Hand-over after the visit to a builder of small robots and indexing machines.

They need an AC servo motor with an encoder and two flying leads. It drives a gearbox on each axis and is run by the drive in their cabinet. They would take 40,000 a year.

**Ratings:** 400 W; 1.27 Nm at 3000 rpm, 3.81 Nm peak, 5000 rpm at most. The drive gives three phases at 220 V, 2.6 A continuous and 7.76 A peak. It also handles overload and safe stop. They want no brake.

**Gearbox interface (fixed):** 60 mm square flange, pilot 50 h7 and 3 mm high, four M5 screws on a 70 mm circle, put in from the motor's side. Shaft 14 h6 over the 24 mm that the hub uses, its tip 30 mm from the mounting face, with a 5 x 5 x 20 key. The gearbox hub must stop on the shaft and never rub on the motor.

**Shaft loads:** 245 N sideways at the middle of the key, 17 mm from the mounting face, and 70 N pushing in.

**Room:** at most 145 mm behind the mounting face. From the axis, 55 mm on the cable side and 35 mm on the other three, bends of the leads apart. At most 1.7 kg.

**Position:** 20 bits within one turn, 5 V serial. They complain of torque ripple at low speed.

**Leads:** at least 250 mm long, ending in their 4.2 mm pitch plugs, 2 x 2 ways for power and 3 x 3 for the encoder. A 50 N tug must not reach any connection. Their fitters must be able to change the power lead without opening the motor.

**Surroundings:** 40 °C air, water jets; body to IP65, plugs in the dry. Insulation and earthing to IEC 60034-1, plus an earth point on the outside.

We have a motor maker's usual shops: presses, winding, machining, grinding, sheet metal, plating, painting and assembly. Suppliers cover castings of all kinds, forgings, extrusions, sintered parts, plastics, rubber, electronics and catalogue parts.

---

**What 60 mm square has to deliver**

1.27 Nm at 3000 rpm is 1.27 x 314 = 399 W. The drive's 2.6 A sets the torque constant at 0.49 Nm/A. At 5000 rpm that makes a line voltage of 148 V before the winding's own drops.

The side load acts 25 mm in front of the front bearing's middle, and the bearings stand 81 mm apart. The front one therefore carries 245 x 106 / 81 = 321 N and the rear one 76 N.

**Magnets and teeth**

The stator takes nearly the whole square: 55 mm across, with 2.5 mm of housing at the flats. Its bore is 29 mm and its stack 53 mm long. On the 28 mm magnet circle, rated torque is a shear of about 19 kPa. Ferrite magnets have about a third of neodymium's remanence, so they would need some 160 mm of stack, more than the whole motor may measure. The magnets are N48SH neodymium.

Twelve teeth face ten poles. Eight poles would be simpler, but their winding factor is 0.866 against 0.933. Ten poles also cog 60 times a turn, in 6 degree steps. The rotor therefore has two rows of magnets staggered by 3 degrees, which sets their main ripples against each other.

Each phase has four coils of 51 turns. The torque constant then asks for 0.24 mWb per tooth, which is 1.1 T in a tooth 4 mm wide.

**Winding each tooth in the open**

In a one-piece stator the wire would have to enter through slot openings of 1.95 mm, and the needle would need room that the copper wants. I split the stator into twelve T-shaped segments, wind each one, and close them to a ring by tongue and groove. M400-50A sheet is stamped and interlocked in the die, 106 sheets to a pack.

Glass-filled PBT caps cover the tooth's ends and folded polyester liners its flanks. The four end sheets at each end are narrower, so that the caps' skirts lie under the liners. From a liner's end, 0.5 mm past the stack, creepage to the first full-width sheet is 0.5 + 2 = 2.5 mm. Pins in the rear caps carry the coil ends to a ring-shaped board, which joins the phases in star.

**Getting the heat out and the torque in**

Wire of 0.56 mm carries 10.6 A/mm² at rated current. A phase has about 25.7 m of it, 2.5 ohm when hot, so the copper loses 3 x 2.6² x 2.5 = 51 W. Epoxy potting fills the slots and the room round the coils, and leads the heat to the housing and flange.

The housing is shrunk over the stator with 0.09 mm of interference. Aluminium outgrows steel by about 0.00055 mm per kelvin on this diameter, and I estimate that the loosest pair lets go from about 80 °C. The housing may reach 100 °C. The resin therefore also fills the pockets between six ribs round the bearing hub. At 3.81 Nm it presses on them with 163 N over some 240 mm², or 0.7 MPa.

**One casting from flange to rear joint**

An extruded tube with a separate flange would put a joint, a seal and more screws between front bearing and stator, in the corners that the M5 screws need. Flange and housing are one A380 die casting, which 40,000 a year supports. The stator seat is bored first. Pilot, mounting face and bearing seat are then turned on a mandrel in that bore, so that all share one axis. Rear shield and encoder cover are die-cast too, and are turned only at fits and joints.

**A rotor that enters from the front**

Fitted from the rear, the shaft would have to be pressed through a front bearing already in the housing. From the front, the rotor goes in with both bearings on, provided that the rear one passes the 29 mm bore. A 6001 measures 28 mm; a 6002, at 32 mm, would not pass.

The front 6202 is fixed. Its outer ring sits between a shoulder and the turned 6061 seal carrier, its inner ring between the shaft's collar and a circlip. The rear bearing slides in its seat under a wave spring of about 50 N.

The shaft is C45, with ground seats and a hardened seal track. At the circlip groove, 14.3 mm thick, the side load bends it with 245 N x 19 mm, or 16 MPa. The seal carrier ends 1.5 mm behind the shaft's square shoulder, so the gearbox hub stops on the shaft.

The magnets sit on two laminated packs, each clocked by a tongue in a groove of the shaft. At 5000 rpm a 2.7 g magnet pulls outward with about 9 N. Glue holds it, and a 0.15 mm glass-fibre wrap backs the glue. That leaves 0.35 mm of running clearance.

**An encoder that follows the shaft**

The bought optical encoder is screwed to the shaft's end, where a flat clocks it to the magnets. Bolting its body down rigidly would make its own bearing fight the motor's. A 0.3 mm stainless spring plate holds it against turning and yields sideways. Slots trim the zero by 4 degrees each way.

**Leads, earth and water**

A power lead soldered to the winding could only be changed by opening the motor. Here the phase cores end in a plug that goes through a window in the housing into a socket on the board. A moulded power block covers the place. Beneath it, a saddle clamps the 7 mm jacket to 6.4 mm, and to 5.8 mm at two ribs. The earth core has 25 mm of slack, so it comes taut last, and it has its own screw in the housing. A tapped M4 spot on the flange's side is the outside earth point.

The encoder lead passes a brass gland. Its cores lie in a loop round the encoder, so the cover comes off with them plugged in.

Each plug has a clamp shell. The power plug's shell presses the jacket to 6.4 mm, and to 5.8 mm at a rib, and hooks over two lips at the plug's rear. With a shrink sleeve alone, the contacts would take the pull.

A fluoro-rubber lip seal closes the shaft; its lip runs at 3.9 m/s at top speed. O-rings seal the carrier, both rear joints and the gland. One rubber moulding is both gasket and grommet of the power block.

**Order of assembly**

Wind the teeth, close the ring, solder the board and test it. Shrink on the hot housing and pot the stator, flange down. Build and balance the rotor, insert it, and screw on the seal carrier. Fit the power lead from outside. Then come rear shield, encoder, encoder lead and cover. To change a power lead, undo the block, saddle, earth screw and plug.

**Check against the brief**

The encoder plug's clamp shell and the buyer's answers about the gearbox and the serial protocol hold up the release. The model below has neither a tighter shell with hooks for that plug nor the shift or the stronger spring that these answers may ask for.

- **Rated torque and power:** to be tested. I estimate 1.41 Nm at 2.6 A.
- **Peak torque:** to be tested. I estimate that a 50 mm stack would give 3.84 Nm with the magnets at 60 °C, but only about 3.7 Nm at 100 °C. The 53 mm stack gives 3.7 x 53 / 50 = 3.9 Nm at 100 °C. That clears 3.81 Nm only narrowly, so it must be measured hot.
- **5000 rpm:** to be tested. About 201 V of the 220 V is expected. Cold magnets raise the voltage, so the test must start with a cold motor.
- **Gearbox interface:** sizes met, fit open, with 1.5 mm between hub and seal carrier. The carrier's 29 mm boss stands 1.5 mm beyond the pilot, so the gearbox needs room there. The buyer must say whether it has that; if not, seal, front bearing and all that lies behind them must move back by 1.5 mm, which the length allows.
- **Side load:** met. 321 N is under a twentieth of the front bearing's dynamic rating, which gives over 20³ = 8000 million turns. At the shaft's circlip groove, 16 MPa times a notch factor of about 3 is 48 MPa, against some 200 MPa of endurance for C45.
- **Push of 70 N:** met; the inner ring's press fit, backed by the circlip, passes it to the fixed bearing, good for some 1.8 kN. It exceeds the spring's 50 N, however, so the shaft can shift by that bearing's axial play. If the gearbox can't bear that, which the buyer must say, the spring must exceed 70 N.
- **Room:** met. 132 of 145 mm behind the face, 46.5 of 55 mm to the gland's top, and at most 30.1 of 35 mm, over the labels, on the other sides.
- **Mass:** not shown yet. The pieces add up to about 1.6 of the 1.7 kg allowed, partly from estimated masses. Samples must be weighed.
- **Position:** 20 bits at 5 V, met by the bought encoder. The buyer must still name the drive's serial protocol, which it has to match.
- **Torque ripple:** to be tested.
- **Leads:** length met, over 300 mm each against 250, with the plugs asked for. The 50 N tug is to be tested at the motor and at the power plug. At the power plug the shell holds on by two edges of 9.6 x 0.8 mm, which the tug shears with 50 / (2 x 9.6 x 0.8) = 3.3 MPa, little against some 25 MPa for moist PA6. The test must show that the jacket doesn't slip in the shell. At the encoder plug the tug is missed: the shell's bore is as wide as the 5 mm jacket, and nothing hooks over the plug. It needs a tighter bore with a rib, and lips to hook over, as the power plug has.
- **Changing the power lead from outside:** met; its 8.2 mm wide plug passes the 9.6 mm window.
- **IP65, and 40 °C air:** to be tested. The gland's O-ring and insert are fluoro-rubber, because nitrile would have little margin if that end of the motor also nears 100 °C. At that heat the whole body's 0.035 m² sheds only about 25 W, half the copper's loss. How much the gearbox can take must be asked and worked out before release.
- **IEC 60034-1:** to be tested. The outside earth point is there.
- **40,000 a year:** not shown yet. Die casting, stamping and moulding suit it, but winding time for 12 x 40,000 = 480,000 coils must be worked out.

design.py (build123d, millimetres) builds the pieces and their assembly, and ends with product, the parts list, where each made piece names the folder of its shop programs. Its other words: bodies: what moves as one, the first standing still; joins: how the copies of a body hold; joints: a tree, each at 0 in the pose drawn; flexible: thin and springy; cables: drawn only; order: each copy with the way it comes from, and how far; show: about six seconds of the product at work; stands: false if it is held, hung or bolted down; mounted: what a wall, door or bench holds; in_place: wound, tied or threaded where it sits; carries: the load of its use; yearly: how many are made in a year; spec: the ratings, loads, sizes and flows of such a product; drives: what moves each axis; tools: tool points with their payload. Part 1 of 2:

FILE: design.py
"""400 W AC servo motor, 60 mm flange: twelve teeth, ten poles, 20-bit encoder, two flying leads.

Round pieces are built about their own Z. In the product that axis runs along x, from the mounting face
(x = 0) to the rear; a piece's -X is the cable side and its +Y is up. Sizes that end in _AT are
distances behind the mounting face.
"""
import math

from build123d import *


# Frame
SQUARE = 60
AXIS_H = SQUARE / 2
BODY_L = 132
FLANGE_T, EAR_R, EDGE_R = 7.5, 3.5, 0.6
RELIEF_EDGE, RELIEF_ROOT = 19.4, 20.2
RELIEF_EDGE_R, RELIEF_ROOT_R = 2, 4
HOUSING_L, SHIELD_T = 92, 5.5
COVER_AT = HOUSING_L + SHIELD_T
COVER_L = BODY_L - COVER_AT
SCREW_FAR, FRAME_NEAR, COVER_NEAR, NOTCH_R = 27, 17, 16.5, 3.4
FRAME_SCREWS = [(a * SCREW_FAR, b * FRAME_NEAR) for a, b in ((1, 1), (-1, 1), (-1, -1), (1, -1))]
COVER_SCREWS = [(a * COVER_NEAR, b * SCREW_FAR) for a, b in ((1, 1), (-1, 1), (-1, -1), (1, -1))]
FRAME_SEAT, COVER_NOTCH = 2, 4  # the frame screws' heads end 0.5 under the cover
FRAME_THREAD, FRAME_DRILL = 7, 8.5
CLEAR = {2: 2.4, 2.5: 2.9, 3: 3.4}  # clearance holes, ISO 273 medium
PITCH = {2: 0.4, 2.5: 0.45, 3: 0.5, 4: 0.7, 12: 1.5}
LEAD_IN, CAST_R = 0.5, 0.7
RELIEF_L, RELIEF_DEPTH = 2, 0.3  # undercut at the shoulders that the laminations stop on

# Mounting face of the 60 mm servo frame: pilot 50 h7, four holes for M5 on a 70 circle
PILOT_D, PILOT_H = 49.99, 3
BOLT_CIRCLE, BOLT_HOLE = 70, 5.5
EARTH_AT, EARTH_SPOT_D, EARTH_SPOT_DEPTH = 5, 9, 0.3
EARTH_THREAD, EARTH_DRILL = 6.5, 8.5

# Bearings: bore, outside, width, inner ring's outside
FRONT_BEARING, FRONT_BEARING_AT = (15, 35, 11, 21.4), 2.5  # 6202, the fixed bearing
REAR_BEARING, REAR_BEARING_AT = (12, 28, 8, 17.1), 85  # 6001, the floating bearing
BALL_SHARE = 0.3  # a ball's diameter over outside less bore
FRONT_SHOULDER_AT = FRONT_BEARING_AT + FRONT_BEARING[2]
REAR_SEAT_D = 28.02  # G7, the outer ring slides
WAVE_GAP, WAVE_FREE, WAVE_T, WAVE_OD, WAVE_ID = 2, 3, 0.35, 27.4, 22.6

# Inside of the housing
RECESS_D, ROTOR_WAY_D, HUB_D, HUB_END = 47.6, 30, 42, 15
PLATE_T, RIB_T, RIB_END, CORE_D, CORE_DRAFT, POCKET_DRAFT = 4, 2.4, 13, 51.7, 1.1, 3
ROUNDED_L = 89  # the hub's corners are rounded with the housing drawn to here, as the rounding fails at full length; the rest follows
EARTH_RIB_T, EARTH_RIB_END = 6, 9
REGISTER_D, SPIGOT_D, SPIGOT_L, SPIGOT_BORE = 55.5, 55.46, 4.5, 49.5  # H7/f7
RING_BORE, RING_CORD, RING_GROOVE_W, RING_LAND = 53, 1.5, 2, 1.2  # O-ring 53 x 1.5
WINDOW_L, WINDOW_W, WINDOW_R = 5.2, 9.6, 1.5  # for the phase plug

# Seal carrier, which is also the front bearing's retaining ring
CARRIER_D, CARRIER_SPIGOT_D, CARRIER_RELIEF_D = 47.5, 34.96, 30  # its rim backs the pilot
CARRIER_BOSS_D, CARRIER_BOSS_H = 29, 1.5  # it ends 1.5 behind the shaft's shoulder, clear of the load's hub
CARRIER_LEDGE_D, CARRIER_LEDGE_T = 23, 0.7  # the lip seal is pressed in from the front, up to this ledge
CARRIER_CIRCLE, CARRIER_THREAD, CARRIER_DRILL, CARRIER_SCREW_BOSS_D = 41, 6, 7.2, 5
CARRIER_ANGLES = (0, 120, 240)
CARRIER_GAP = 0.2  # under its flange, so that the screws clamp a bearing that is up to 0.12 narrow
CARRIER_SINK_D = 5.7  # for ISO 10642 M2.5
CARRIER_RING_BORE, CARRIER_RING_CORD, CARRIER_GROOVE_W = 33, 1.2, 1.6  # O-ring 33 x 1.2
SEAL_D, SEAL_W = 25, 5  # lip seal DIN 3760 15 x 25 x 5
SEAL_AT = -PILOT_H - CARRIER_BOSS_H

# Shaft: end 14 h6 with a key DIN 6885 A 5 x 5 x 20
SHAFT_D, SHAFT_OUT, SHAFT_USABLE = 13.995, 30, 24
KEY_W, KEY_L, KEY_DEPTH, KEY_AT, KEY_ANGLE = 5, 20, 3, -17, 215
KEY_GRIP = 0.02  # keyway P9
SEAT_GRIP = 0.008  # k5 under both bearings
SEAL_TRACK_D = 14.96  # h11, hardened; the front bearing slides over it without scoring it
SHOULDER_D = 14.76  # the square shoulder that the load's hub stops on, inside the seal's lead-in
CLIP_GROOVE_D, CLIP_GROOVE_W, CLIP_T = 14.3, 1.1, 1  # DIN 471 15 x 1
COLLAR_D, CORE_SEAT_D, CORE_LEAD_D, NECK_D = 19, 16.06, 15.8, 11  # the core seat is knurled
STUB_D, STUB_AT, STUB_L = 7.985, 99.5, 9  # the encoder's seat, f6, ground true to the bearing seats
STUB_FLAT, STUB_FLAT_L = 3.5, 8  # clocks the encoder to the magnets
CORE_GROOVE_W, CORE_GROOVE_FLOOR = 2.5, 7.2  # clocks the rotor's two packs
END_THREAD, END_DRILL, STUB_THREAD, STUB_DRILL = 15, 18, 7, 9
CENTRE_OVER = 1  # the 60 degree centres of DIN 332 D are so much wider than their threads

# Stator
TEETH, POLES = 12, 10
STACK_AT, STACK_L, LAM_T = 20, 53, 0.5
LAYERS, END_LAYERS = round(STACK_L / LAM_T), 4
STACK_END = STACK_AT + STACK_L
STATOR_D, STATOR_BORE = 55, 29
SHRINK_FIT = 0.09  # in an H7 bore; it eases as the housing warms, and the resin between the hub's ribs then takes the torque
TOOTH_W, TIP_W, TIP_EDGE, SLOT_TOP, SLOT_FLOOR = 4, 5.6, 15, 15.8, 24
TONGUE_CIRCLE, TONGUE_D = 52.4, 1
DIMPLE_D, DIMPLE_H, DIMPLE_GRIP = 1, 0.25, 0.02  # half-shears, which lock the sheets into packs in the die
STATOR_DIMPLES = [(18.5, 0), (25.3, 0)]
TOOTH_STEP = 360 / TEETH
FIRST_TOOTH = 144  # the phase socket lies between the second and third teeth
TOOTH_ANGLES = [FIRST_TOOTH + k * TOOTH_STEP for k in range(TEETH)]
CAP_H, CAP_BRIDGE, CAP_D, CAP_OUTER_W, CAP_INNER_W, CAP_INNER, CAP_DRAFT = 4.5, 1.1, 51.2, 11.2, 7.2, 14.8, 1
SKIRT_T, SKIRT_L, SKIRT_PLAY = 0.8, 1.9, 0.04  # under the liners' ends, which makes 2.7 of creepage from wire to iron
TERMINAL_CAP_D, PIN_SHELF, PIN_SHELF_W, PIN_FOOT = 52.8, 2.6, 5.4, 0.9
PIN_D, PIN_GRIP, PIN_COLLAR_D, PIN_OVER = 0.8, 0.01, 1.3, 1
PINS = [(25.1, -1.4), (25.1, 1.4)]  # start and finish of each coil
LINER_T, LINER_R, LINER_OVER, LINER_LEGS = 0.25, 0.25, 0.5, (2, 4.2)
SEPARATOR_SPAN = (15.6, 24.4)
WIRE_D, TURNS = 0.56, 51
COIL_STEPS = [(16.1, 1.8), (17.8, 2.3), (20, 2.9)]  # where each step of layers begins, and its build
COIL_END, COIL_R = 23.7, 0.6

# Phase socket and connection board; the socket lies on the board's front and faces the window
HEADER_H, HEADER_W, HEADER_L, HEADER_PITCH, HEADER_PIN = 4.2, 8.4, 7.2, 2.5, 0.64
HEADER_MOUTH, HEADER_Y, HEADER_ROOM = 25.8, -3.85, (3, 7.2, 5)
HEADER_TAILS = {"U": (1, 2.1), "W": (0, 5.5), "V": (-1, 2.1)}  # each phase's way, and its tail's distance from the mouth
HEADER_AT = STACK_END + CAP_H + HEADER_H / 2
PHASE_PLUG_TOP, PHASE_WIRE_H = 4.2, 2.8  # above the housing's side
BOARD_D, BOARD_BORE, BOARD_T, BOARD_HOLE = 53.2, 37, 1.6, 1.1
BOARD_AT = HEADER_AT + HEADER_H / 2
POT_BORE, POT_REAR_BORE, POT_END = 29.2, 35.6, 85

# Rotor; it is 1 longer than the stator at each end
CORE_AT, CORE_L = STACK_AT - 1, STACK_L + 2
CORE_END, PACK_LAYERS = CORE_AT + CORE_L, round(CORE_L / 2 / LAM_T)
CORE_FLAT, CORE_BORE, NIB_W, NIB_H, CORE_DIMPLE_R = 11.5, 16, 0.76, 0.5, 10.4
MAGNET_W, MAGNET_T, MAGNET_EDGE, MAGNET_GLUE, SKEW = 6.5, 2.45, 1, 0.05, 3
MAGNET_L = CORE_L / 2
ROTOR_R = CORE_FLAT + MAGNET_GLUE + MAGNET_T
WRAP_T = 0.15

# Rear shield, from its front face
SHIELD_DRAFT, WEB_AT, SHIELD_HUB_D, SHIELD_HUB_L, SHIELD_HOLE = 2, 2.5, 34, 7.5, 14
SHIELD_RIBS, SHIELD_RIB_H = 6, 3.5
SPRING_SEAT = REAR_BEARING_AT + REAR_BEARING[2] + WAVE_GAP - HOUSING_L
MOUNT_R, MOUNT_D, MOUNT_H = 21, 5.5, 2.5  # the encoder's two posts

# Encoder and its spring plate
PLATE_AT = COVER_AT + MOUNT_H
SPRING_T, SPRING_W, SPRING_L, SPRING_BORE, SPRING_EAR_W, SPRING_EAR_R, ZERO_SWING = 0.3, 31.2, 35.6, 14, 8.6, 24, 4
ARM_W, ARM_SLIT, ENCODER_ARM, MOUNT_ARM, SPRING_PAD = 0.8, 1.2, 12.5, 13.5, 5.2  # each arm ends so far from the middle of its side
ENCODER_AT = PLATE_AT + SPRING_T
ENCODER_D, ENCODER_L, ENCODER_PAD, ENCODER_SCREW_R = 35, 18, 0.8, 13
ENCODER_HUB_D, ENCODER_HUB_L, ENCODER_WEB = 12, 17.5, (9.5, 11.5)
ENCODER_BOARD_AT = ENCODER_AT + ENCODER_L
SOCKET_Y, SOCKET_H, SOCKET_PITCH = 10.5, 3.6, 1.25

# Cover, from its front face
COVER_DRAFT = 0.8  # the die's draft on the outer walls
COVER_BORE, COVER_CORE_DRAFT, COVER_END_T = 54.8, 1.8, 2.8
NAME_W, NAME_L, NAME_DEPTH = 14, 43, 0.6
NOSE_AT, NOSE_W, NOSE_TOP_W, NOSE_H, NOSE_CHAMFER = 102, 22, 20, 10, 0.8
NOSE_POCKET_W, NOSE_POCKET_H, NOSE_POCKET_L = 15.5, 6.8, 11  # cores out the block from the front
GLAND_AT, GLAND_M, GLAND_AF, GLAND_H, GLAND_THREAD = 121.5, 12, 14, 6.5, 8  # cable gland M12 x 1.5
GLAND_NECK_D, GLAND_CORD, GLAND_SEAT_D, GLAND_SEAT_DEPTH = 10, 1.5, 12.5, 1.9  # O-ring 10 x 1.5
GLAND_MOUTH_D = 13.2  # a 30 degree lead-in for that ring

# Power block, from the housing's side
BLOCK_AT, BLOCK_L, BLOCK_W, BLOCK_TOP_L, BLOCK_TOP_W, BLOCK_H = 70, 28, 22, 27.2, 19.4, 13.5
BLOCK_R, BLOCK_SCREW_Y, BLOCK_SEAT, BLOCK_SINK_D = 0.8, 7.5, 11, 5
BLOCK_WALL, BLOCK_BOSS_D, BLOCK_BOSS_H, BLOCK_COLUMN_D = 1.8, 5, 2.8, 6.8
BLOCK_THREAD, BLOCK_DRILL = 4.5, 5.2  # blind, so that no water follows the screws
GASKET_T, GASKET_GAP = 1.5, 1.2
LEAD_H, NOTCH_LEAN = 7, 10
GROMMET_T, GROMMET_HOLE, GROMMET_GRIP, BEAD_GRIP, BEAD_W = 3.5, 6.6, 0.2, 0.7, 1  # the grips are what the notch squeezes, all round

# Under the power block, from its middle: the lead's clamp and the earth screw
CLAMP_X, CLAMP_L, CLAMP_W, CLAMP_SCREW_Y, CLAMP_THREAD, CLAMP_DRILL = -6.8, 4.8, 16.2, 6, 5, 5.8
CLAMP_R, CLAMP_DEPTH, CLAMP_RIB = 3.6, 3.2, 0.3  # each half's groove; the 7 mm lead is pressed to 6.4, and to 5.8 at two ribs
SADDLE_FOOT, SADDLE_WALL = 1.8, 1.3
LUG_XY, LUG_BOSS_D, LUG_BOSS_H, LUG_THREAD, LUG_DRILL = (8.6, 5.3), 5.6, 5.4, 5.6, 6.4
LUG_T, LUG_HEADING, LOCK_WASHER_T = 0.8, 54, 0.4
CLAMP_SCREWS = [(CLAMP_X, CLAMP_SCREW_Y), (CLAMP_X, -CLAMP_SCREW_Y)]

# Leads, plugs and labels
POWER_D, SIGNAL_D, CORE_WIRE_D, SIGNAL_WIRE_D = 7, 5, 1.3, 0.9
PLUG_PITCH, TOWER_W = 4.2, 3.6
POWER_PLUG_L, POWER_TOWER_L, POWER_PLUG_W = 11, 8.6, 9.6
SIGNAL_PLUG_L, SIGNAL_TOWER_L, SIGNAL_PLUG_W = 11, 9, 13.4
SHELL_L, SHELL_W, SHELL_T, SHELL_WALL, SHELL_SCREW = 19, 17, 11, 1.3, (6.5, 5.8)
POWER_GRIP_D, POWER_RIB_D, POWER_RIB = 6.4, 5.8, (3.7, 4.5)  # the power plug's shell on its 7 mm lead; the rib's two sides, from the shell's rear
LABEL_T, ROUND_LABEL_D, ROUND_LABEL_AT, TRIANGLE_SIDE, TRIANGLE_AT = 0.1, 18, 15.5, 24, 34
EARTH_LABEL_W, EARTH_LABEL_AT = 8, 13.7

LOW = (Align.CENTER, Align.CENTER, Align.MIN)
HIGH = (Align.CENTER, Align.CENTER, Align.MAX)


def tan(degrees):
    return math.tan(math.radians(degrees))


def polar(r, degrees):
    return r * math.cos(math.radians(degrees)), r * math.sin(math.radians(degrees))


def half_section(*corners):
    """Half of a round piece's section, from (diameter, z) corners."""
    with BuildSketch(Plane.XZ) as sketch:
        Polygon(*[(d / 2, z) for d, z in corners], align=None)
    return sketch.sketch


def tapped(m, thread, drilled):
    """Half section of a blind tapped hole that runs down from z = 0, with the drill's point."""
    core = m - PITCH[m]
    return half_section((0, 0), (m, 0), (m, -thread), (core, -thread), (core, -drilled), (0, -drilled - core / 2 / tan(70)))


def tapped_hole(m, thread, drilled):
    with BuildPart() as hole:
        revolve(tapped(m, thread, drilled), Axis.Z)
    return hole.part


def drafted(sketch, height, angle):
    """The sketch drawn along Z, its sides leaning in by the angle."""
    with BuildPart() as prism:
        extrude(sketch, amount=height, dir=(0, 0, 1))
        sides = prism.faces().filter_by(lambda f: abs(f.normal_at().Z) < 0.5)
        draft(sides, Plane.XY.offset(sketch.center().Z), angle)
    return prism.part


def off_axis(edge):
    return math.hypot((edge @ 0.5).X, (edge @ 0.5).Y)


def inside_corners(part):
    """The sharp edges of a casting where two faces meet in a hollow."""
    faces = {}
    for face in part.faces():
        for edge in face.edges():
            faces.setdefault(edge, []).append(face)
    sides = {edge: [face.normal_at(edge @ 0.5) for face in pair] for edge, pair in faces.items() if len(pair) == 2}
    return ShapeList(edge for edge, (a, b) in sides.items() if a.get_angle(b) > 30 and part.is_inside(edge @ 0.5 + (a - b) * 0.05))


def body_outline(z):
    """The square with its four corner reliefs, through which the mounting screws are reached."""
    half = SQUARE / 2
    corner = [(half, RELIEF_EDGE), (RELIEF_ROOT, RELIEF_ROOT), (RELIEF_EDGE, half)]
    corners = [tuple(Vector(p).rotate(Axis.Z, turn))[:2] for turn in (0, 90, 180, 270) for p in corner]
    with BuildSketch(Plane.XY.offset(z)) as sketch:
        Polygon(*corners, align=None)
        fillet(sketch.vertices().filter_by(lambda v: abs(abs(v.X) - abs(v.Y)) < 1), RELIEF_ROOT_R)
        fillet(sketch.vertices().filter_by(lambda v: max(abs(v.X), abs(v.Y)) > half - 0.01), RELIEF_EDGE_R)
    return sketch.sketch


def screw_notches(screws, z):
    """Room for four screw heads, open toward the corners."""
    with BuildSketch(Plane.XY.offset(z)) as sketch:
        for x, y in screws:
            with Locations((x + math.copysign(NOTCH_R, x), y + math.copysign(NOTCH_R, y))):
                RectangleRounded(4 * NOTCH_R, 4 * NOTCH_R, NOTCH_R)
    return sketch.sketch


def cable_side(z, out=0):
    """A plane on the cable side of a round piece: X along the motor, Y up, Z outward."""
    return Plane(origin=(-SQUARE / 2 - out, 0, z), x_dir=(0, 0, 1), z_dir=(-1, 0, 0))


def core_d(z):
    """The housing's bore as it is cast."""
    return CORE_D + 2 * (z - PLATE_T) * tan(CORE_DRAFT)


# ---------------------------------------------------------------- frame

def clamp_groove():
    """The ribbed groove in each half of the lead's clamp: along X, and down from the joint at z = 0."""
    rib = [(-0.5, CLAMP_R), (-0.2, CLAMP_R - CLAMP_RIB), (0.2, CLAMP_R - CLAMP_RIB), (0.5, CLAMP_R)]
    with BuildPart() as groove:
        with BuildSketch(Plane.XY.offset(CLAMP_R - CLAMP_DEPTH)):
            Polygon((CLAMP_L, 0), (CLAMP_L, CLAMP_R), *[(side * CLAMP_L / 4 - x, r) for side in (1, -1) for x, r in rib], (-CLAMP_L, CLAMP_R), (-CLAMP_L, 0), align=None)
        revolve(axis=Axis((0, 0, CLAMP_R - CLAMP_DEPTH), (1, 0, 0)))
    return groove.part


def clamp_cradle():
    """The half of the lead's clamp that is cast on the housing."""
    lean = 2 * LEAD_H * tan(2)
    with BuildPart() as cradle:
        with BuildSketch():
            RectangleRounded(CLAMP_L + lean, CLAMP_W + lean, 1.2)
        extrude(amount=LEAD_H, taper=2)
        with Locations((0, 0, LEAD_H)):
            add(clamp_groove(), mode=Mode.SUBTRACT)
    return cradle.part


def housing_casting():
    """Flange and housing in one, with the bearing hub and its ribs, before the seats are cut."""
    pocket_taper, cradle = 2 * (HUB_END - PLATE_T) * tan(POCKET_DRAFT), clamp_cradle()
    with BuildPart() as casting:
        with BuildSketch():
            RectangleRounded(SQUARE, SQUARE, EAR_R)
        extrude(amount=FLANGE_T)
        fillet(casting.edges().group_by(Axis.Z)[-1], EDGE_R)
        extrude(body_outline(FLANGE_T / 2), amount=ROUNDED_L - FLANGE_T / 2)
        revolve(half_section((0, HUB_END), (HUB_D - pocket_taper, HUB_END), (HUB_D, PLATE_T), (CORE_D, PLATE_T),
                             (core_d(ROUNDED_L), ROUNDED_L), (0, ROUNDED_L)), Axis.Z, mode=Mode.SUBTRACT)
        with BuildSketch(Plane.XY.offset(RIB_END)):
            with PolarLocations((HUB_D + CORE_D) / 4, 5, start_angle=-120, angular_range=300):
                Rectangle(7, RIB_T)
        extrude(amount=PLATE_T - RIB_END - 1, taper=-POCKET_DRAFT)
        with BuildSketch(Plane.XY.offset(EARTH_RIB_END)):
            with PolarLocations(CARRIER_CIRCLE / 2, len(CARRIER_ANGLES)):
                Circle(CARRIER_SCREW_BOSS_D / 2)
            with Locations((-(HUB_D + CORE_D) / 4, 0)):
                Rectangle(7, EARTH_RIB_T)
        extrude(amount=PLATE_T - EARTH_RIB_END - 1, taper=-POCKET_DRAFT)
        fillet(inside_corners(casting.part).filter_by(lambda e: off_axis(e) < STATOR_D / 2), CAST_R)
        extrude(body_outline(ROUNDED_L), amount=HOUSING_L - ROUNDED_L)
        revolve(half_section((0, ROUNDED_L), (core_d(ROUNDED_L), ROUNDED_L), (core_d(HOUSING_L), HOUSING_L), (0, HOUSING_L)), Axis.Z, mode=Mode.SUBTRACT)
        with Locations(cable_side(BLOCK_AT)):
            with Locations((0, BLOCK_SCREW_Y), (0, -BLOCK_SCREW_Y)):
                Cone(BLOCK_BOSS_D / 2, BLOCK_BOSS_D / 2 - BLOCK_BOSS_H * tan(3), BLOCK_BOSS_H, align=LOW)
            with Locations(LUG_XY):
                Cone(LUG_BOSS_D / 2 + LUG_BOSS_H * tan(3), LUG_BOSS_D / 2, LUG_BOSS_H, align=LOW)
            with Locations((CLAMP_X, 0)):
                add(cradle)
    return casting.part


def bearing_seat():
    """(diameter, z) of the front bearing's seat, H7, open to the front, with its shoulder and the way for the rotor."""
    seat = FRONT_BEARING[1]
    return [(seat + 0.5, 0), (seat, 0.45), (seat, FRONT_SHOULDER_AT), (ROTOR_WAY_D, FRONT_SHOULDER_AT), (ROTOR_WAY_D, HUB_END)]


def stator_seat():
    """(diameter, z) from the stator's shoulder: relief, seat, lead-in, and the register for the rear shield."""
    relief = STATOR_D + 2 * RELIEF_DEPTH
    return [(relief, STACK_AT), (relief, STACK_AT + RELIEF_L / 2), (STATOR_D, STACK_AT + RELIEF_L), (STATOR_D, STACK_END),
            (REGISTER_D, STACK_END + 1), (REGISTER_D, HOUSING_L - 1), (REGISTER_D + 0.8, HOUSING_L)]


def make_housing():
    with BuildPart() as housing:
        add(housing_casting())
        revolve(half_section((RECESS_D, 0), (RECESS_D, -PILOT_H), (PILOT_D - 0.8, -PILOT_H), (PILOT_D, 0.4 - PILOT_H), (PILOT_D, 0)), Axis.Z)
        revolve(half_section((0, 0), *bearing_seat(), (0, HUB_END)), Axis.Z, mode=Mode.SUBTRACT)
        revolve(half_section((0, STACK_AT), *stator_seat(), (0, HOUSING_L)), Axis.Z, mode=Mode.SUBTRACT)
        with PolarLocations(BOLT_CIRCLE / 2, 4, start_angle=45):
            Cylinder(BOLT_HOLE / 2, FLANGE_T, align=LOW, mode=Mode.SUBTRACT)
        with PolarLocations(CARRIER_CIRCLE / 2, len(CARRIER_ANGLES)):
            add(tapped_hole(2.5, CARRIER_THREAD, CARRIER_DRILL), rotation=(180, 0, 0), mode=Mode.SUBTRACT)
        with Locations(*[(x, y, HOUSING_L) for x, y in FRAME_SCREWS]):
            add(tapped_hole(3, FRAME_THREAD, FRAME_DRILL), mode=Mode.SUBTRACT)
        # Earth point: a spot face with an M4 hole
        with Locations(cable_side(EARTH_AT)):
            Cylinder(EARTH_SPOT_D / 2, EARTH_SPOT_DEPTH, align=HIGH, mode=Mode.SUBTRACT)
            add(tapped_hole(4, EARTH_THREAD, EARTH_DRILL), mode=Mode.SUBTRACT)
        # Under the power block: the window for the phase plug, and blind threads for block, clamp and earth screw
        with BuildSketch(cable_side(HEADER_AT)), Locations((0, HEADER_Y)):
            RectangleRounded(WINDOW_L, WINDOW_W, WINDOW_R)
        extrude(amount=-6, mode=Mode.SUBTRACT)
        with Locations(cable_side(BLOCK_AT, BLOCK_BOSS_H)), Locations((0, BLOCK_SCREW_Y), (0, -BLOCK_SCREW_Y)):
            add(tapped_hole(2.5, BLOCK_THREAD, BLOCK_DRILL), mode=Mode.SUBTRACT)
        with Locations(cable_side(BLOCK_AT, LEAD_H)), Locations(*CLAMP_SCREWS):
            add(tapped_hole(2, CLAMP_THREAD, CLAMP_DRILL), mode=Mode.SUBTRACT)
        with Locations(cable_side(BLOCK_AT, LUG_BOSS_H)), Locations(LUG_XY):
            add(tapped_hole(3, LUG_THREAD, LUG_DRILL), mode=Mode.SUBTRACT)
    return housing.part


def make_seal_carrier():
    front, seal_end = SEAL_AT, SEAL_AT + SEAL_W
    with BuildPart() as carrier:
        revolve(half_section(
            (SEAL_D + 0.6, front), (CARRIER_BOSS_D - 1, front), (CARRIER_BOSS_D, front + LEAD_IN), (CARRIER_BOSS_D, -PILOT_H),
            (CARRIER_D, -PILOT_H), (CARRIER_D, -CARRIER_GAP - LEAD_IN), (CARRIER_D - 1, -CARRIER_GAP), (CARRIER_RING_BORE, -CARRIER_GAP),
            (CARRIER_RING_BORE, CARRIER_GROOVE_W), (CARRIER_SPIGOT_D, CARRIER_GROOVE_W), (CARRIER_SPIGOT_D, FRONT_BEARING_AT - 0.3), (CARRIER_SPIGOT_D - 0.6, FRONT_BEARING_AT),
            (CARRIER_RELIEF_D, FRONT_BEARING_AT), (CARRIER_RELIEF_D, seal_end + CARRIER_LEDGE_T), (CARRIER_LEDGE_D, seal_end + CARRIER_LEDGE_T),
            (CARRIER_LEDGE_D, seal_end), (SEAL_D, seal_end), (SEAL_D, front + LEAD_IN)), Axis.Z)
        with Locations(Plane(origin=(0, 0, -PILOT_H), x_dir=(1, 0, 0), z_dir=(0, 0, -1))), PolarLocations(CARRIER_CIRCLE / 2, len(CARRIER_ANGLES)):
            CounterSinkHole(CLEAR[2.5] / 2, CARRIER_SINK_D / 2, PILOT_H, 90)
    return carrier.part


def shield_casting():
    """The rear shield's plate, web, hub, ribs and posts, before spigots and seat are cut."""
    def lean(depth):
        return 2 * depth * tan(POCKET_DRAFT)

    with BuildPart() as casting:
        add(drafted(body_outline(0), SHIELD_T, SHIELD_DRAFT))
        extrude(screw_notches(FRAME_SCREWS, FRAME_SEAT), amount=SHIELD_T, taper=-POCKET_DRAFT, mode=Mode.SUBTRACT)
        revolve(half_section((0, 0), (SPIGOT_BORE - lean(SPIGOT_L), 0), (SPIGOT_BORE - lean(SPIGOT_L + WEB_AT), WEB_AT), (0, WEB_AT)), Axis.Z, mode=Mode.SUBTRACT)
        revolve(half_section((SPIGOT_BORE, -SPIGOT_L), (SPIGOT_D, -SPIGOT_L), (SPIGOT_D, 0), (SPIGOT_BORE - lean(SPIGOT_L), 0)), Axis.Z)
        revolve(half_section((SPIGOT_BORE, SHIELD_T + SPIGOT_L), (SPIGOT_D, SHIELD_T + SPIGOT_L), (SPIGOT_D, SHIELD_T), (SPIGOT_BORE - lean(SPIGOT_L), SHIELD_T)), Axis.Z)
        revolve(half_section((0, -SHIELD_HUB_L), (SHIELD_HUB_D, -SHIELD_HUB_L), (SHIELD_HUB_D + lean(SHIELD_HUB_L + WEB_AT), WEB_AT), (0, WEB_AT)), Axis.Z)
        with BuildSketch(Plane.XY.offset(WEB_AT - SHIELD_RIB_H)):
            with PolarLocations((SHIELD_HUB_D + SPIGOT_BORE) / 4, SHIELD_RIBS):
                Rectangle(9, RIB_T)
        extrude(amount=SHIELD_RIB_H + 1, taper=-POCKET_DRAFT)
        fillet(inside_corners(casting.part).filter_by(lambda e: off_axis(e) < SPIGOT_BORE / 2 and (e @ 0.5).Z < SHIELD_T - 1), CAST_R)
        with BuildSketch(Plane.XY.offset(SHIELD_T + MOUNT_H)):
            with Locations((0, MOUNT_R), (0, -MOUNT_R)):
                Circle(MOUNT_D / 2)
        extrude(amount=-MOUNT_H - 1, taper=-POCKET_DRAFT)
    return casting.part


def make_rear_shield():
    with BuildPart() as shield:
        add(shield_casting())
        # Each spigot has an O-ring groove and a lead-in
        for face, way in ((0, -1), (SHIELD_T, 1)):
            near, far, tip = (face + way * h for h in (RING_LAND, RING_LAND + RING_GROOVE_W, SPIGOT_L))
            revolve(half_section((RING_BORE, near), (SPIGOT_D, near), (SPIGOT_D, far), (RING_BORE, far)), Axis.Z, mode=Mode.SUBTRACT)
            revolve(half_section((SPIGOT_D, tip - way * LEAD_IN), (SPIGOT_D, tip), (SPIGOT_D - 2 * LEAD_IN, tip)), Axis.Z, mode=Mode.SUBTRACT)
        revolve(half_section((0, -SHIELD_HUB_L), (REAR_SEAT_D + 2 * LEAD_IN, -SHIELD_HUB_L), (REAR_SEAT_D, LEAD_IN - SHIELD_HUB_L), (REAR_SEAT_D, SPRING_SEAT),
                             (SHIELD_HOLE, SPRING_SEAT), (SHIELD_HOLE, SHIELD_T), (0, SHIELD_T)), Axis.Z, mode=Mode.SUBTRACT)
        with Locations(*FRAME_SCREWS):
            Hole(CLEAR[3] / 2)
        with Locations(*COVER_SCREWS):
            Hole(3 / 2)
        with Locations((0, MOUNT_R), (0, -MOUNT_R)):
            Hole(2.5 / 2)
    return shield.part


def nose_section(z):
    """The encoder block across, at a height of the cover; its sides lean in toward the rear."""
    lean, top = (z - NOSE_AT + COVER_AT) * tan(COVER_DRAFT), -SQUARE / 2 - NOSE_H
    root = NOSE_W / 2 + (NOSE_W - NOSE_TOP_W) / 2 / NOSE_H * 2 - lean
    with BuildSketch(Plane.XY.offset(z)) as sketch:
        Polygon((2 - SQUARE / 2, -root), (2 - SQUARE / 2, root), (top, NOSE_TOP_W / 2 - lean), (top, lean - NOSE_TOP_W / 2), align=None)
    return sketch.sketch


def cover_casting():
    """The cover with its encoder block, before its register and holes are cut."""
    depth, nose = COVER_L - COVER_END_T, NOSE_AT - COVER_AT
    with BuildPart() as block:
        loft([nose_section(nose), nose_section(COVER_L)], ruled=True)
        chamfer(block.faces().sort_by(Axis.X)[0].edges().sort_by(Axis.Z)[1:], NOSE_CHAMFER)
    with BuildPart() as room:
        Cone(COVER_BORE / 2, COVER_BORE / 2 - depth * tan(COVER_CORE_DRAFT), depth, align=LOW)
        fillet(room.edges().filter_by(GeomType.CIRCLE).sort_by(Axis.Z)[-1], 1.5)
    with BuildPart() as casting:
        add(drafted(body_outline(0), COVER_L, COVER_DRAFT))
        fillet(casting.edges().group_by(Axis.Z)[-1], EDGE_R)
        add(block.part)
        add(room.part, mode=Mode.SUBTRACT)
        extrude(screw_notches(COVER_SCREWS, COVER_L - COVER_NOTCH), amount=COVER_NOTCH + 1, taper=-POCKET_DRAFT, mode=Mode.SUBTRACT)
        with BuildSketch(Plane.XY.offset(COVER_L)):
            RectangleRounded(NAME_W, NAME_L, 1.5)
        extrude(amount=-NAME_DEPTH, taper=10, mode=Mode.SUBTRACT)
        with BuildSketch(Plane.XY.offset(nose)):
            with Locations((-SQUARE / 2 - 0.8 - NOSE_POCKET_H / 2, 0)):
                RectangleRounded(NOSE_POCKET_H, NOSE_POCKET_W, 1.8)
        extrude(amount=NOSE_POCKET_L, taper=POCKET_DRAFT, mode=Mode.SUBTRACT)
        fillet(casting.edges().filter_by_position(Axis.Z, nose + NOSE_POCKET_L - 0.01, nose + NOSE_POCKET_L + 0.01), CAST_R)
    return casting.part


def make_cover():
    with BuildPart() as cover:
        add(cover_casting())
        revolve(half_section((0, 0), (REGISTER_D + 0.8, 0), (REGISTER_D, 1), (REGISTER_D, SPIGOT_L + LEAD_IN), (0, SPIGOT_L + LEAD_IN)), Axis.Z, mode=Mode.SUBTRACT)
        with Locations(*COVER_SCREWS):
            Hole(CLEAR[3] / 2)
        with Locations(cable_side(GLAND_AT - COVER_AT, NOSE_H)):
            CounterBoreHole(GLAND_M / 2, GLAND_SEAT_D / 2, GLAND_SEAT_DEPTH, NOSE_H + 6)
            Cone(GLAND_MOUTH_D / 2 - tan(30), GLAND_MOUTH_D / 2, 1, align=HIGH, mode=Mode.SUBTRACT)
    return cover.part


def block_outline(z, inset=0):
    """The power block across, at a height above the housing."""
    share = (z - GASKET_GAP) / (BLOCK_H - GASKET_GAP)
    with BuildSketch(Plane.XY.offset(z)) as sketch:
        RectangleRounded(BLOCK_L + (BLOCK_TOP_L - BLOCK_L) * share - 2 * inset, BLOCK_W + (BLOCK_TOP_W - BLOCK_W) * share - 2 * inset, BLOCK_R)
    return sketch.sketch


def grommet_outline(x, grip=0):
    """The wedge-shaped notch in the power block's front wall, round over the lead; the grommet is larger by its grip."""
    radius = BLOCK_H - BLOCK_WALL - LEAD_H + grip
    wide, rise = polar(radius, NOTCH_LEAN)
    foot = wide + (LEAD_H + rise) * tan(NOTCH_LEAN)
    with BuildSketch(Plane.YZ.offset(x)) as sketch:
        with BuildLine():
            flanks = Polyline((-wide, LEAD_H + rise), (-foot, 0), (foot, 0), (wide, LEAD_H + rise))
            ThreePointArc(flanks @ 1, (0, LEAD_H + radius), flanks @ 0)
        make_face()
    return sketch.sketch


def make_power_block():
    screws = [(0, BLOCK_SCREW_Y), (0, -BLOCK_SCREW_Y)]
    with BuildPart() as room:
        loft([block_outline(GASKET_GAP, BLOCK_WALL), block_outline(BLOCK_H - BLOCK_WALL, BLOCK_WALL)], ruled=True)
        with Locations((0, 0, GASKET_GAP)), Locations(*screws):
            Cone(BLOCK_COLUMN_D / 2, BLOCK_COLUMN_D / 2 + BLOCK_H * tan(1), BLOCK_H, align=LOW, mode=Mode.SUBTRACT)
    with BuildPart() as block:
        loft([block_outline(GASKET_GAP), block_outline(BLOCK_H)], ruled=True)
        fillet(block.faces().sort_by(Axis.Z)[-1].edges(), 0.5)
        add(room.part, mode=Mode.SUBTRACT)
        extrude(grommet_outline(-BLOCK_L / 2), amount=GROMMET_T, dir=(1, 0, 0), mode=Mode.SUBTRACT)
        # Each screw has a seat for the housing's boss, a hole, and a head recess that opens to the side
        with Locations(*screws):
            Cone(BLOCK_BOSS_D / 2 + 0.1, BLOCK_BOSS_D / 2 + 0.1 - BLOCK_BOSS_H * tan(3), BLOCK_BOSS_H, align=LOW, mode=Mode.SUBTRACT)
            Cone(CLEAR[2.5] / 2 + BLOCK_SEAT * tan(0.6), CLEAR[2.5] / 2, BLOCK_SEAT, align=LOW, mode=Mode.SUBTRACT)
        with BuildSketch(Plane.XY.offset(BLOCK_SEAT)):
            with Locations((0, BLOCK_SCREW_Y + 2), (0, -BLOCK_SCREW_Y - 2)):
                SlotCenterToCenter(4, BLOCK_SINK_D, rotation=90)
        extrude(amount=BLOCK_H - BLOCK_SEAT + 1, taper=-2, mode=Mode.SUBTRACT)
    return block.part


def make_block_gasket():
    """Gasket and grommet in one moulding; a bead runs over the grommet from the gasket on one side to the other"""
    front, bead = 0.1 - BLOCK_L / 2, BLOCK_WALL / 2 - (BLOCK_L + BLOCK_TOP_L) / 4 - BEAD_W / 2
    with BuildPart() as gasket:
        with BuildSketch():
            RectangleRounded(BLOCK_L - 0.2, BLOCK_W - 0.2, BLOCK_R)
            with Locations((0, BLOCK_SCREW_Y), (0, -BLOCK_SCREW_Y)):
                Circle(BLOCK_BOSS_D / 2, mode=Mode.SUBTRACT)
            with Locations((CLAMP_X, 0)):
                RectangleRounded(CLAMP_L + 1, CLAMP_W + 1, 1.2, mode=Mode.SUBTRACT)
            with Locations((HEADER_AT - BLOCK_AT + WINDOW_L / 2, 0)):
                RectangleRounded(LUG_BOSS_D + 1.6, WINDOW_W - 2 * HEADER_Y + 0.4, WINDOW_R, align=(Align.MAX, Align.CENTER), mode=Mode.SUBTRACT)
        extrude(amount=GASKET_T)
        extrude(grommet_outline(front, GROMMET_GRIP), amount=GROMMET_T, dir=(1, 0, 0))
        extrude(grommet_outline(bead, BEAD_GRIP), amount=BEAD_W, dir=(1, 0, 0))
        with Locations(Plane.YZ), Locations((0, LEAD_H)):
            Hole(GROMMET_HOLE / 2)
    return gasket.part


def make_cord_saddle():
    """Screwed down until its feet meet the cradle, it takes pull, push and twist off the power lead's cores"""
    screws = [(0, y) for _, y in CLAMP_SCREWS]
    with BuildPart() as saddle:
        with BuildSketch(Plane.YZ):
            with Locations((0, CLAMP_DEPTH - CLAMP_R)):
                Circle(CLAMP_R + SADDLE_WALL)
            Rectangle(CLAMP_W + 1, 2 * SADDLE_FOOT)
        extrude(amount=CLAMP_L, both=True)
        with BuildSketch():
            RectangleRounded(CLAMP_L, CLAMP_W, 1)
        extrude(amount=CLAMP_R + SADDLE_WALL, taper=1, mode=Mode.INTERSECT)
        add(clamp_groove(), rotation=(180, 0, 0), mode=Mode.SUBTRACT)
        with Locations(*screws):
            Hole(CLEAR[2] / 2)
        with Locations((0, 0, SADDLE_FOOT)), Locations(*screws):
            Cone(2.1, 2.2, CLAMP_R, align=LOW, mode=Mode.SUBTRACT)
    return saddle.part


# ---------------------------------------------------------------- stator

def stator_outline(inset=0):
    """One T-shaped segment, its tooth along X: tongue on one side of the yoke, groove on the other. The inset widens the slots."""
    side, outside = TOOTH_STEP / 2, (STATOR_D + SHRINK_FIT) / 2
    flank, top, floor = TOOTH_W / 2 - inset, SLOT_TOP - inset, SLOT_FLOOR + inset
    edge = [(TIP_EDGE - 2, TIP_W / 2), (min(TIP_EDGE, top), TIP_W / 2), (top, flank), (floor, flank), (floor, floor * tan(side)), polar(outside + 2, side)]
    with BuildSketch() as sketch:
        Polygon(*[(x, -y) for x, y in edge], *reversed(edge), align=None)
        fillet(sketch.vertices().filter_by(lambda v: abs(abs(v.Y) - flank) < 0.01), 0.3)
        Circle(outside, mode=Mode.INTERSECT)
        Circle(STATOR_BORE / 2, mode=Mode.SUBTRACT)
        with Locations(polar(TONGUE_CIRCLE / 2, side)):
            Circle(TONGUE_D / 2)
        with Locations(polar(TONGUE_CIRCLE / 2, -side)):
            Circle(TONGUE_D / 2 + 0.02, mode=Mode.SUBTRACT)
    return sketch.sketch


def lamination(outline, dimples):
    """Each dimple's peg grips in the pit of the next sheet. The die pierces them in the sheet that parts two packs; it is drawn like the others"""
    with BuildPart() as sheet:
        extrude(outline, amount=LAM_T, dir=(0, 0, 1))
        with Locations(*dimples):
            Cylinder(DIMPLE_D / 2, DIMPLE_H, align=LOW, mode=Mode.SUBTRACT)
            with Locations((0, 0, LAM_T)):
                Cylinder((DIMPLE_D + DIMPLE_GRIP) / 2, DIMPLE_H, align=LOW)
    return sheet.part


def make_stator_lamination():
    return lamination(stator_outline(), STATOR_DIMPLES)


def make_end_lamination():
    """The sheets at each end of a pack leave room for the cap's skirt."""
    return lamination(stator_outline(SKIRT_T + SKIRT_PLAY), STATOR_DIMPLES)


def insulator(outside):
    """A bridge under the coil between two flanges, with a skirt down each flank of the tooth, which locates it and laps the liner."""
    flank, top, floor = TOOTH_W / 2 - SKIRT_T, SLOT_TOP - SKIRT_T, SLOT_FLOOR + SKIRT_T
    with BuildPart() as cap:
        with BuildSketch():
            Circle(outside / 2)
            with Locations((SLOT_FLOOR, 0)):
                Rectangle(4, CAP_OUTER_W, align=(Align.MIN, Align.CENTER), mode=Mode.INTERSECT)
            with Locations((CAP_INNER, 0)):
                Rectangle(SLOT_TOP - CAP_INNER, CAP_INNER_W, align=(Align.MIN, Align.CENTER))
        extrude(amount=CAP_H, taper=CAP_DRAFT)
        with BuildSketch(Plane.YZ.offset(SLOT_TOP - 0.3)) as bridge:
            Trapezoid(TOOTH_W, CAP_BRIDGE, 90 - CAP_DRAFT, align=(Align.CENTER, Align.MIN))
            fillet(bridge.vertices().group_by(Axis.Y)[-1], COIL_R)
        extrude(amount=SLOT_FLOOR - SLOT_TOP + 0.6)
        with BuildSketch() as skirt:
            Polygon((top, flank), (floor, flank), (floor, CAP_OUTER_W / 2), (SLOT_FLOOR, CAP_OUTER_W / 2), (SLOT_FLOOR, TOOTH_W / 2),
                    (SLOT_TOP, TOOTH_W / 2), (SLOT_TOP, CAP_INNER_W / 2), (top, CAP_INNER_W / 2), align=None)
            fillet(skirt.vertices().group_by(Axis.Y)[0], 0.3)
            mirror(about=Plane.XZ)
        extrude(amount=SKIRT_L, dir=(0, 0, -1))
    return cap.part


def make_tooth_cap():
    return insulator(CAP_D)


def make_terminal_cap():
    """The rear insulator: a shelf in its outer flange carries the two pins that the winder wraps the coil's ends on."""
    with BuildPart() as cap:
        add(insulator(TERMINAL_CAP_D))
        with BuildSketch(Plane.YZ.offset(SLOT_FLOOR - 1)), Locations((0, PIN_SHELF)):
            Trapezoid(PIN_SHELF_W, CAP_H, 92, align=(Align.CENTER, Align.MIN))
        extrude(amount=5, mode=Mode.SUBTRACT)
        with Locations((0, 0, PIN_FOOT)), Locations(*PINS):
            Cylinder((PIN_D - PIN_GRIP) / 2, PIN_SHELF, align=LOW, mode=Mode.SUBTRACT)
        with Locations(*STATOR_DIMPLES):
            Cylinder(DIMPLE_D / 2 + 0.1, DIMPLE_H + 0.05, align=LOW, mode=Mode.SUBTRACT)
    return cap.part


def make_terminal_pin():
    """From the rear face of the stack; the board drops over its point and rests on its collar. The knurl on its foot, which bites into the cap, is left off"""
    board = BOARD_AT - STACK_END
    tip = board + BOARD_T + PIN_OVER
    with BuildPart() as pin:
        revolve(half_section((0, PIN_FOOT), (PIN_D - 0.2, PIN_FOOT), (PIN_D, PIN_FOOT + 0.2), (PIN_D, board - 0.4), (PIN_COLLAR_D, board - 0.4), (PIN_COLLAR_D, board),
                             (PIN_D, board), (PIN_D, tip - 0.7), (0.2, tip), (0, tip)), Axis.Z)
    return pin.part


def make_slot_liner():
    """A channel on each flank of a tooth, its web on y = 0."""
    inner, outer = LINER_LEGS
    with BuildPart() as liner:
        with BuildSketch() as section:
            Polygon((SLOT_TOP, inner), (SLOT_TOP, 0), (SLOT_FLOOR, 0), (SLOT_FLOOR, outer), (SLOT_FLOOR - LINER_T, outer),
                    (SLOT_FLOOR - LINER_T, LINER_T), (SLOT_TOP + LINER_T, LINER_T), (SLOT_TOP + LINER_T, inner), align=None)
            fillet(section.vertices().filter_by(lambda v: abs(v.Y - LINER_T) < 0.01), LINER_R)
            fillet(section.vertices().group_by(Axis.Y)[0], LINER_R + LINER_T)
        extrude(amount=STACK_L / 2 + LINER_OVER, both=True)
    return liner.part


def make_phase_separator():
    """A strip of the liners' laminate between each two coils, from cap to cap, about the middle of the stack."""
    inner, outer = SEPARATOR_SPAN
    with BuildPart() as strip:
        with BuildSketch(Plane.XZ), Locations(((inner + outer) / 2, 0)):
            RectangleRounded(outer - inner, STACK_L + 2 * CAP_H, 1)
        extrude(amount=LINER_T / 2, both=True)
    return strip.part


def make_coil():
    """About the middle of the stack, with start and finish wrapped three times round their pins. Its three to five layers of wire are one solid"""
    long, wide, shelf = STACK_L + 2 * CAP_BRIDGE, TOOTH_W + 2 * LINER_T, STACK_L / 2 + PIN_SHELF
    ends = [r for r, _ in COIL_STEPS[1:]] + [COIL_END]
    with BuildPart() as coil:
        for (start, build), end in zip(COIL_STEPS, ends):
            with BuildSketch(Plane.YZ.offset(start)):
                RectangleRounded(wide + 2 * build, long + 2 * build, COIL_R + build)
                RectangleRounded(wide, long, COIL_R, mode=Mode.SUBTRACT)
            extrude(amount=end - start)
        with Locations((0, 0, shelf)), Locations(*PINS):
            Cylinder(PIN_D / 2 + WIRE_D, 3 * WIRE_D, align=LOW)
            with Locations((0, 0, WIRE_D)):
                Cylinder(WIRE_D / 2, 2, rotation=(0, -90, 0), align=LOW)
            Cylinder(PIN_D / 2, 3 * WIRE_D, align=LOW, mode=Mode.SUBTRACT)
    return coil.part


def header_plane():
    """The middle of the phase socket's mouth: X along the motor, Y up, Z outward."""
    return cable_side(HEADER_AT, HEADER_MOUTH - SQUARE / 2).shift_origin((-HEADER_MOUTH, HEADER_Y, HEADER_AT))


def phase_pad(phase):
    way, back = HEADER_TAILS[phase]
    return back - HEADER_MOUTH, HEADER_Y + way * HEADER_PITCH


def make_connection_board():
    with BuildPart() as board:
        with BuildSketch():
            Circle(BOARD_D / 2)
            Circle(BOARD_BORE / 2, mode=Mode.SUBTRACT)
            with PolarLocations(0, TEETH, start_angle=FIRST_TOOTH), Locations(*PINS):
                Circle(BOARD_HOLE / 2, mode=Mode.SUBTRACT)
            with Locations(*map(phase_pad, HEADER_TAILS)):
                Circle(BOARD_HOLE / 2, mode=Mode.SUBTRACT)
        extrude(amount=BOARD_T)
    return board.part


def make_phase_socket():
    """With its three pins, their staggered tails, and the rib that keys the plug."""
    high, wide, deep = HEADER_ROOM
    with BuildPart() as socket:
        Box(HEADER_H, HEADER_W, HEADER_L, align=HIGH)
        Box(high, wide, deep, align=HIGH, mode=Mode.SUBTRACT)
        with Locations((-high / 2, HEADER_PITCH / 2)):
            Box(1, 0.6, deep, align=HIGH)
        for way, back in HEADER_TAILS.values():
            with Locations((0, way * HEADER_PITCH, -deep)):
                Cylinder(HEADER_PIN / 2, deep - 1, align=LOW)
            with Locations((HEADER_H / 2, way * HEADER_PITCH, -back)):
                Cylinder(HEADER_PIN / 2, BOARD_T + PIN_OVER, rotation=(0, 90, 0), align=LOW)
    return socket.part


def make_phase_plug():
    """It goes in through the housing's window and stands out far enough to grip; its cores leave toward the flange."""
    high, wide, deep = HEADER_ROOM
    side = SQUARE / 2 - HEADER_MOUTH
    with BuildPart() as plug:
        Box(high, wide, deep, align=HIGH)
        chamfer(plug.edges().group_by(Axis.Z)[0], 0.3)
        with Locations((-high / 2, HEADER_PITCH / 2)):
            Box(1.2, 0.8, deep, align=HIGH, mode=Mode.SUBTRACT)
        with GridLocations(0, HEADER_PITCH, 1, 3):
            Cylinder(HEADER_PIN / 2, deep, align=HIGH, mode=Mode.SUBTRACT)
        Box(HEADER_H - 0.2, HEADER_W - 0.2, side + PHASE_PLUG_TOP, align=LOW)
        with Locations((0, 0, side + PHASE_WIRE_H)), GridLocations(0, HEADER_PITCH, 1, 3):
            Cylinder(CORE_WIRE_D / 2 + 0.05, HEADER_H, rotation=(0, -90, 0), align=LOW, mode=Mode.SUBTRACT)
    return plug.part

def make_potting():
    """Resin, cast under vacuum in the housing, round a mandrel: between the hub's ribs, which so key the stator, round both ends of the coils,
    through the slots and over the board. A blank in the window keeps the socket open."""
    rear, middle, casting = STACK_END + CAP_H, STACK_AT + STACK_L / 2, housing_casting()
    segment, pin, separator, socket = stator_outline(), make_terminal_pin(), make_phase_separator(), make_phase_socket()
    with BuildPart() as wound:
        with BuildSketch(Plane.XY.offset(middle)):
            for start, end, beyond in ((SLOT_TOP, COIL_STEPS[0][0], LINER_LEGS[0]), (SLOT_TOP, SLOT_FLOOR, LINER_T), (COIL_END, SLOT_FLOOR, LINER_LEGS[1])):
                with Locations(((start + end) / 2, 0)):
                    Rectangle(end - start, TOOTH_W + 2 * beyond)
        extrude(amount=STACK_L / 2 + LINER_OVER, both=True)
        add(Pos(0, 0, middle) * make_coil())
        add(Location((0, 0, STACK_AT), (180, 0, 0)) * make_tooth_cap())
        add(Pos(0, 0, STACK_END) * make_terminal_cap())
        with Locations((0, 0, STACK_END)), Locations(*PINS):
            add(pin)
    with BuildPart() as front:
        revolve(half_section((POT_BORE, PLATE_T / 2), (STATOR_D, PLATE_T / 2), (STATOR_D, STACK_AT), (POT_BORE, STACK_AT)), Axis.Z)
        add(casting, mode=Mode.SUBTRACT)
    with BuildPart() as resin:
        with BuildSketch(Plane.XY.offset(STACK_AT)):
            Circle(SLOT_FLOOR + 1.2)
            Circle(POT_BORE / 2, mode=Mode.SUBTRACT)
            with PolarLocations(0, TEETH, start_angle=FIRST_TOOTH):
                add(segment, mode=Mode.SUBTRACT)
        extrude(amount=STACK_L, dir=(0, 0, 1))
        add(front.part)
        revolve(half_section((POT_BORE, STACK_END), *[(d, z) for d, z in stator_seat() if STACK_END <= z < POT_END], (REGISTER_D, POT_END),
                             (POT_REAR_BORE, POT_END), (POT_REAR_BORE, rear), (POT_BORE, rear)), Axis.Z)
        revolve(half_section((BOARD_BORE, BOARD_AT), (BOARD_D, BOARD_AT), (BOARD_D, BOARD_AT + BOARD_T), (BOARD_BORE, BOARD_AT + BOARD_T)), Axis.Z, mode=Mode.SUBTRACT)
        with PolarLocations(0, TEETH, start_angle=FIRST_TOOTH):
            add(wound.part, mode=Mode.SUBTRACT)
        with Locations((0, 0, middle)), PolarLocations(0, TEETH, start_angle=FIRST_TOOTH + TOOTH_STEP / 2):
            add(separator, mode=Mode.SUBTRACT)
        with Locations(header_plane()):
            Box(HEADER_H, HEADER_W, 2 * HEADER_L, mode=Mode.SUBTRACT)
            add(socket, mode=Mode.SUBTRACT)
        # The caps' pits and pin holes are shut, and stay empty
        add(resin.solids().sort_by(SortBy.VOLUME)[-1], mode=Mode.REPLACE)
    return resin.part


# ---------------------------------------------------------------- rotor

def shaft_profile():
    """(diameter, z) along the shaft, from the tip to the encoder's seat."""
    front, rear, relief = FRONT_BEARING[0] + SEAT_GRIP, REAR_BEARING[0] + SEAT_GRIP, CORE_SEAT_D - 2 * RELIEF_DEPTH
    step, rear_end, end = SHAFT_USABLE - SHAFT_OUT, REAR_BEARING_AT + REAR_BEARING[2] + LEAD_IN, STUB_AT + STUB_L
    return [(SHAFT_D - 1, -SHAFT_OUT), (SHAFT_D, LEAD_IN - SHAFT_OUT), (SHAFT_D, step), (SHOULDER_D, step), (SEAL_TRACK_D, step + 0.3),
            (SEAL_TRACK_D, FRONT_BEARING_AT - CLIP_GROOVE_W), (front, FRONT_BEARING_AT), (front, FRONT_SHOULDER_AT), (COLLAR_D, FRONT_SHOULDER_AT), (COLLAR_D, CORE_AT),
            (relief, CORE_AT), (relief, CORE_AT + RELIEF_L / 2), (CORE_SEAT_D, CORE_AT + RELIEF_L), (CORE_SEAT_D, CORE_END),
            (CORE_LEAD_D, CORE_END + LEAD_IN), (CORE_LEAD_D, REAR_BEARING_AT),
            (rear, REAR_BEARING_AT), (rear, rear_end), (NECK_D, rear_end + 1), (NECK_D, STUB_AT),
            (STUB_D, STUB_AT), (STUB_D, end - LEAD_IN), (STUB_D - 1, end)]


def make_shaft():
    groove = FRONT_BEARING_AT - CLIP_GROOVE_W
    with BuildPart() as shaft:
        revolve(half_section((0, -SHAFT_OUT), *shaft_profile(), (0, STUB_AT + STUB_L)), Axis.Z)
        revolve(half_section((CLIP_GROOVE_D, groove), (COLLAR_D, groove), (COLLAR_D, FRONT_BEARING_AT), (CLIP_GROOVE_D, FRONT_BEARING_AT)), Axis.Z, mode=Mode.SUBTRACT)
        with BuildSketch(Plane.YZ.offset(SHAFT_D / 2 - KEY_DEPTH)):
            with Locations((0, KEY_AT)):
                SlotOverall(KEY_L, KEY_W - KEY_GRIP, rotation=90)
        extrude(amount=KEY_W, mode=Mode.SUBTRACT)
        # In line with the keyway: the groove for the packs' tongues, and the flat for the encoder's hub
        with BuildSketch(Plane.YZ.offset(CORE_GROOVE_FLOOR)):
            with Locations((0, (CORE_AT + REAR_BEARING_AT) / 2)):
                SlotCenterToCenter(REAR_BEARING_AT - CORE_AT, CORE_GROOVE_W, rotation=90)
        extrude(amount=KEY_W, mode=Mode.SUBTRACT)
        with Locations((STUB_FLAT, 0, STUB_AT + STUB_L)):
            Box(1, STUB_D, STUB_FLAT_L, align=(Align.MIN, Align.CENTER, Align.MAX), mode=Mode.SUBTRACT)
        with Locations((0, 0, -SHAFT_OUT)):
            add(tapped_hole(4, END_THREAD, END_DRILL), rotation=(180, 0, 0), mode=Mode.SUBTRACT)
        with Locations((0, 0, STUB_AT + STUB_L)):
            add(tapped_hole(3, STUB_THREAD, STUB_DRILL), mode=Mode.SUBTRACT)
        for m, z, way in ((4, -SHAFT_OUT, 1), (3, STUB_AT + STUB_L, -1)):
            revolve(half_section((0, z), (m + CENTRE_OVER, z), (0, z + way * (m + CENTRE_OVER) / 2 / tan(30))), Axis.Z, mode=Mode.SUBTRACT)
    return shaft.part


def rotor_outline():
    """Ten flats for the magnets, with a locating nib at each corner. They stand half the skew off the tongue in the bore, so that one pack, turned over, gives the whole skew."""
    corner = 180 / POLES + SKEW / 2
    with BuildSketch() as sketch:
        RegularPolygon(CORE_FLAT, POLES, major_radius=False, rotation=corner)
        with PolarLocations(CORE_FLAT / math.cos(math.pi / POLES), POLES, start_angle=corner):
            RectangleRounded(2 * NIB_H, NIB_W, 0.25)
        Circle(CORE_BORE / 2, mode=Mode.SUBTRACT)
        with Locations((CORE_GROOVE_FLOOR + 0.15, 0)):
            RectangleRounded(2, CORE_GROOVE_W - 0.06, 0.25, align=(Align.MIN, Align.CENTER))
    return sketch.sketch


def rotor_dimples():
    """Under every second corner."""
    return [polar(CORE_DIMPLE_R, (4 * k + 1) * 180 / POLES + SKEW / 2) for k in range(POLES // 2)]


def make_rotor_lamination():
    return lamination(rotor_outline(), rotor_dimples())


def make_magnet():
    foot = CORE_FLAT + MAGNET_GLUE
    with BuildPart() as magnet:
        with BuildSketch():
            with BuildLine():
                edges = Polyline((foot + MAGNET_EDGE, MAGNET_W / 2), (foot, MAGNET_W / 2), (foot, -MAGNET_W / 2), (foot + MAGNET_EDGE, -MAGNET_W / 2))
                ThreePointArc(edges @ 1, (ROTOR_R, 0), edges @ 0)
            make_face()
        extrude(amount=MAGNET_L)
    return magnet.part


def ring(outside, bore, length):
    with BuildPart() as tube:
        with BuildSketch():
            Circle(outside / 2)
            Circle(bore / 2, mode=Mode.SUBTRACT)
        extrude(amount=length)
    return tube.part


def make_magnet_wrap():
    return ring(2 * (ROTOR_R + WRAP_T), 2 * ROTOR_R, CORE_L)


def make_balance_putty():
    with BuildPart() as dab:
        with BuildSketch():
            SlotArc(CenterArc((0, 0), CORE_FLAT - 1, -24, 30), 1.8)
        extrude(amount=1.2)
        fillet(dab.faces().sort_by(Axis.Z)[-1].edges(), 0.6)
    return dab.part


def make_key():
    with BuildPart() as key:
        with BuildSketch(Plane.YZ):
            SlotOverall(KEY_L, KEY_W, rotation=90)
        extrude(amount=KEY_W)
        chamfer(key.edges().group_by(Axis.X)[0] + key.edges().group_by(Axis.X)[-1], 0.3)
    return key.part


# ---------------------------------------------------------------- bearings, seals, screws

def inner_ring(bore, outside, width, shoulder):
    with BuildPart() as inner:
        add(ring(shoulder, bore, width))
        chamfer(inner.edges().filter_by(GeomType.CIRCLE).group_by(SortBy.RADIUS)[0], 0.3)
        with Locations((0, 0, width / 2)):
            Torus((bore + outside) / 4, BALL_SHARE * (outside - bore) / 2 + 0.04, mode=Mode.SUBTRACT)
    return inner.part
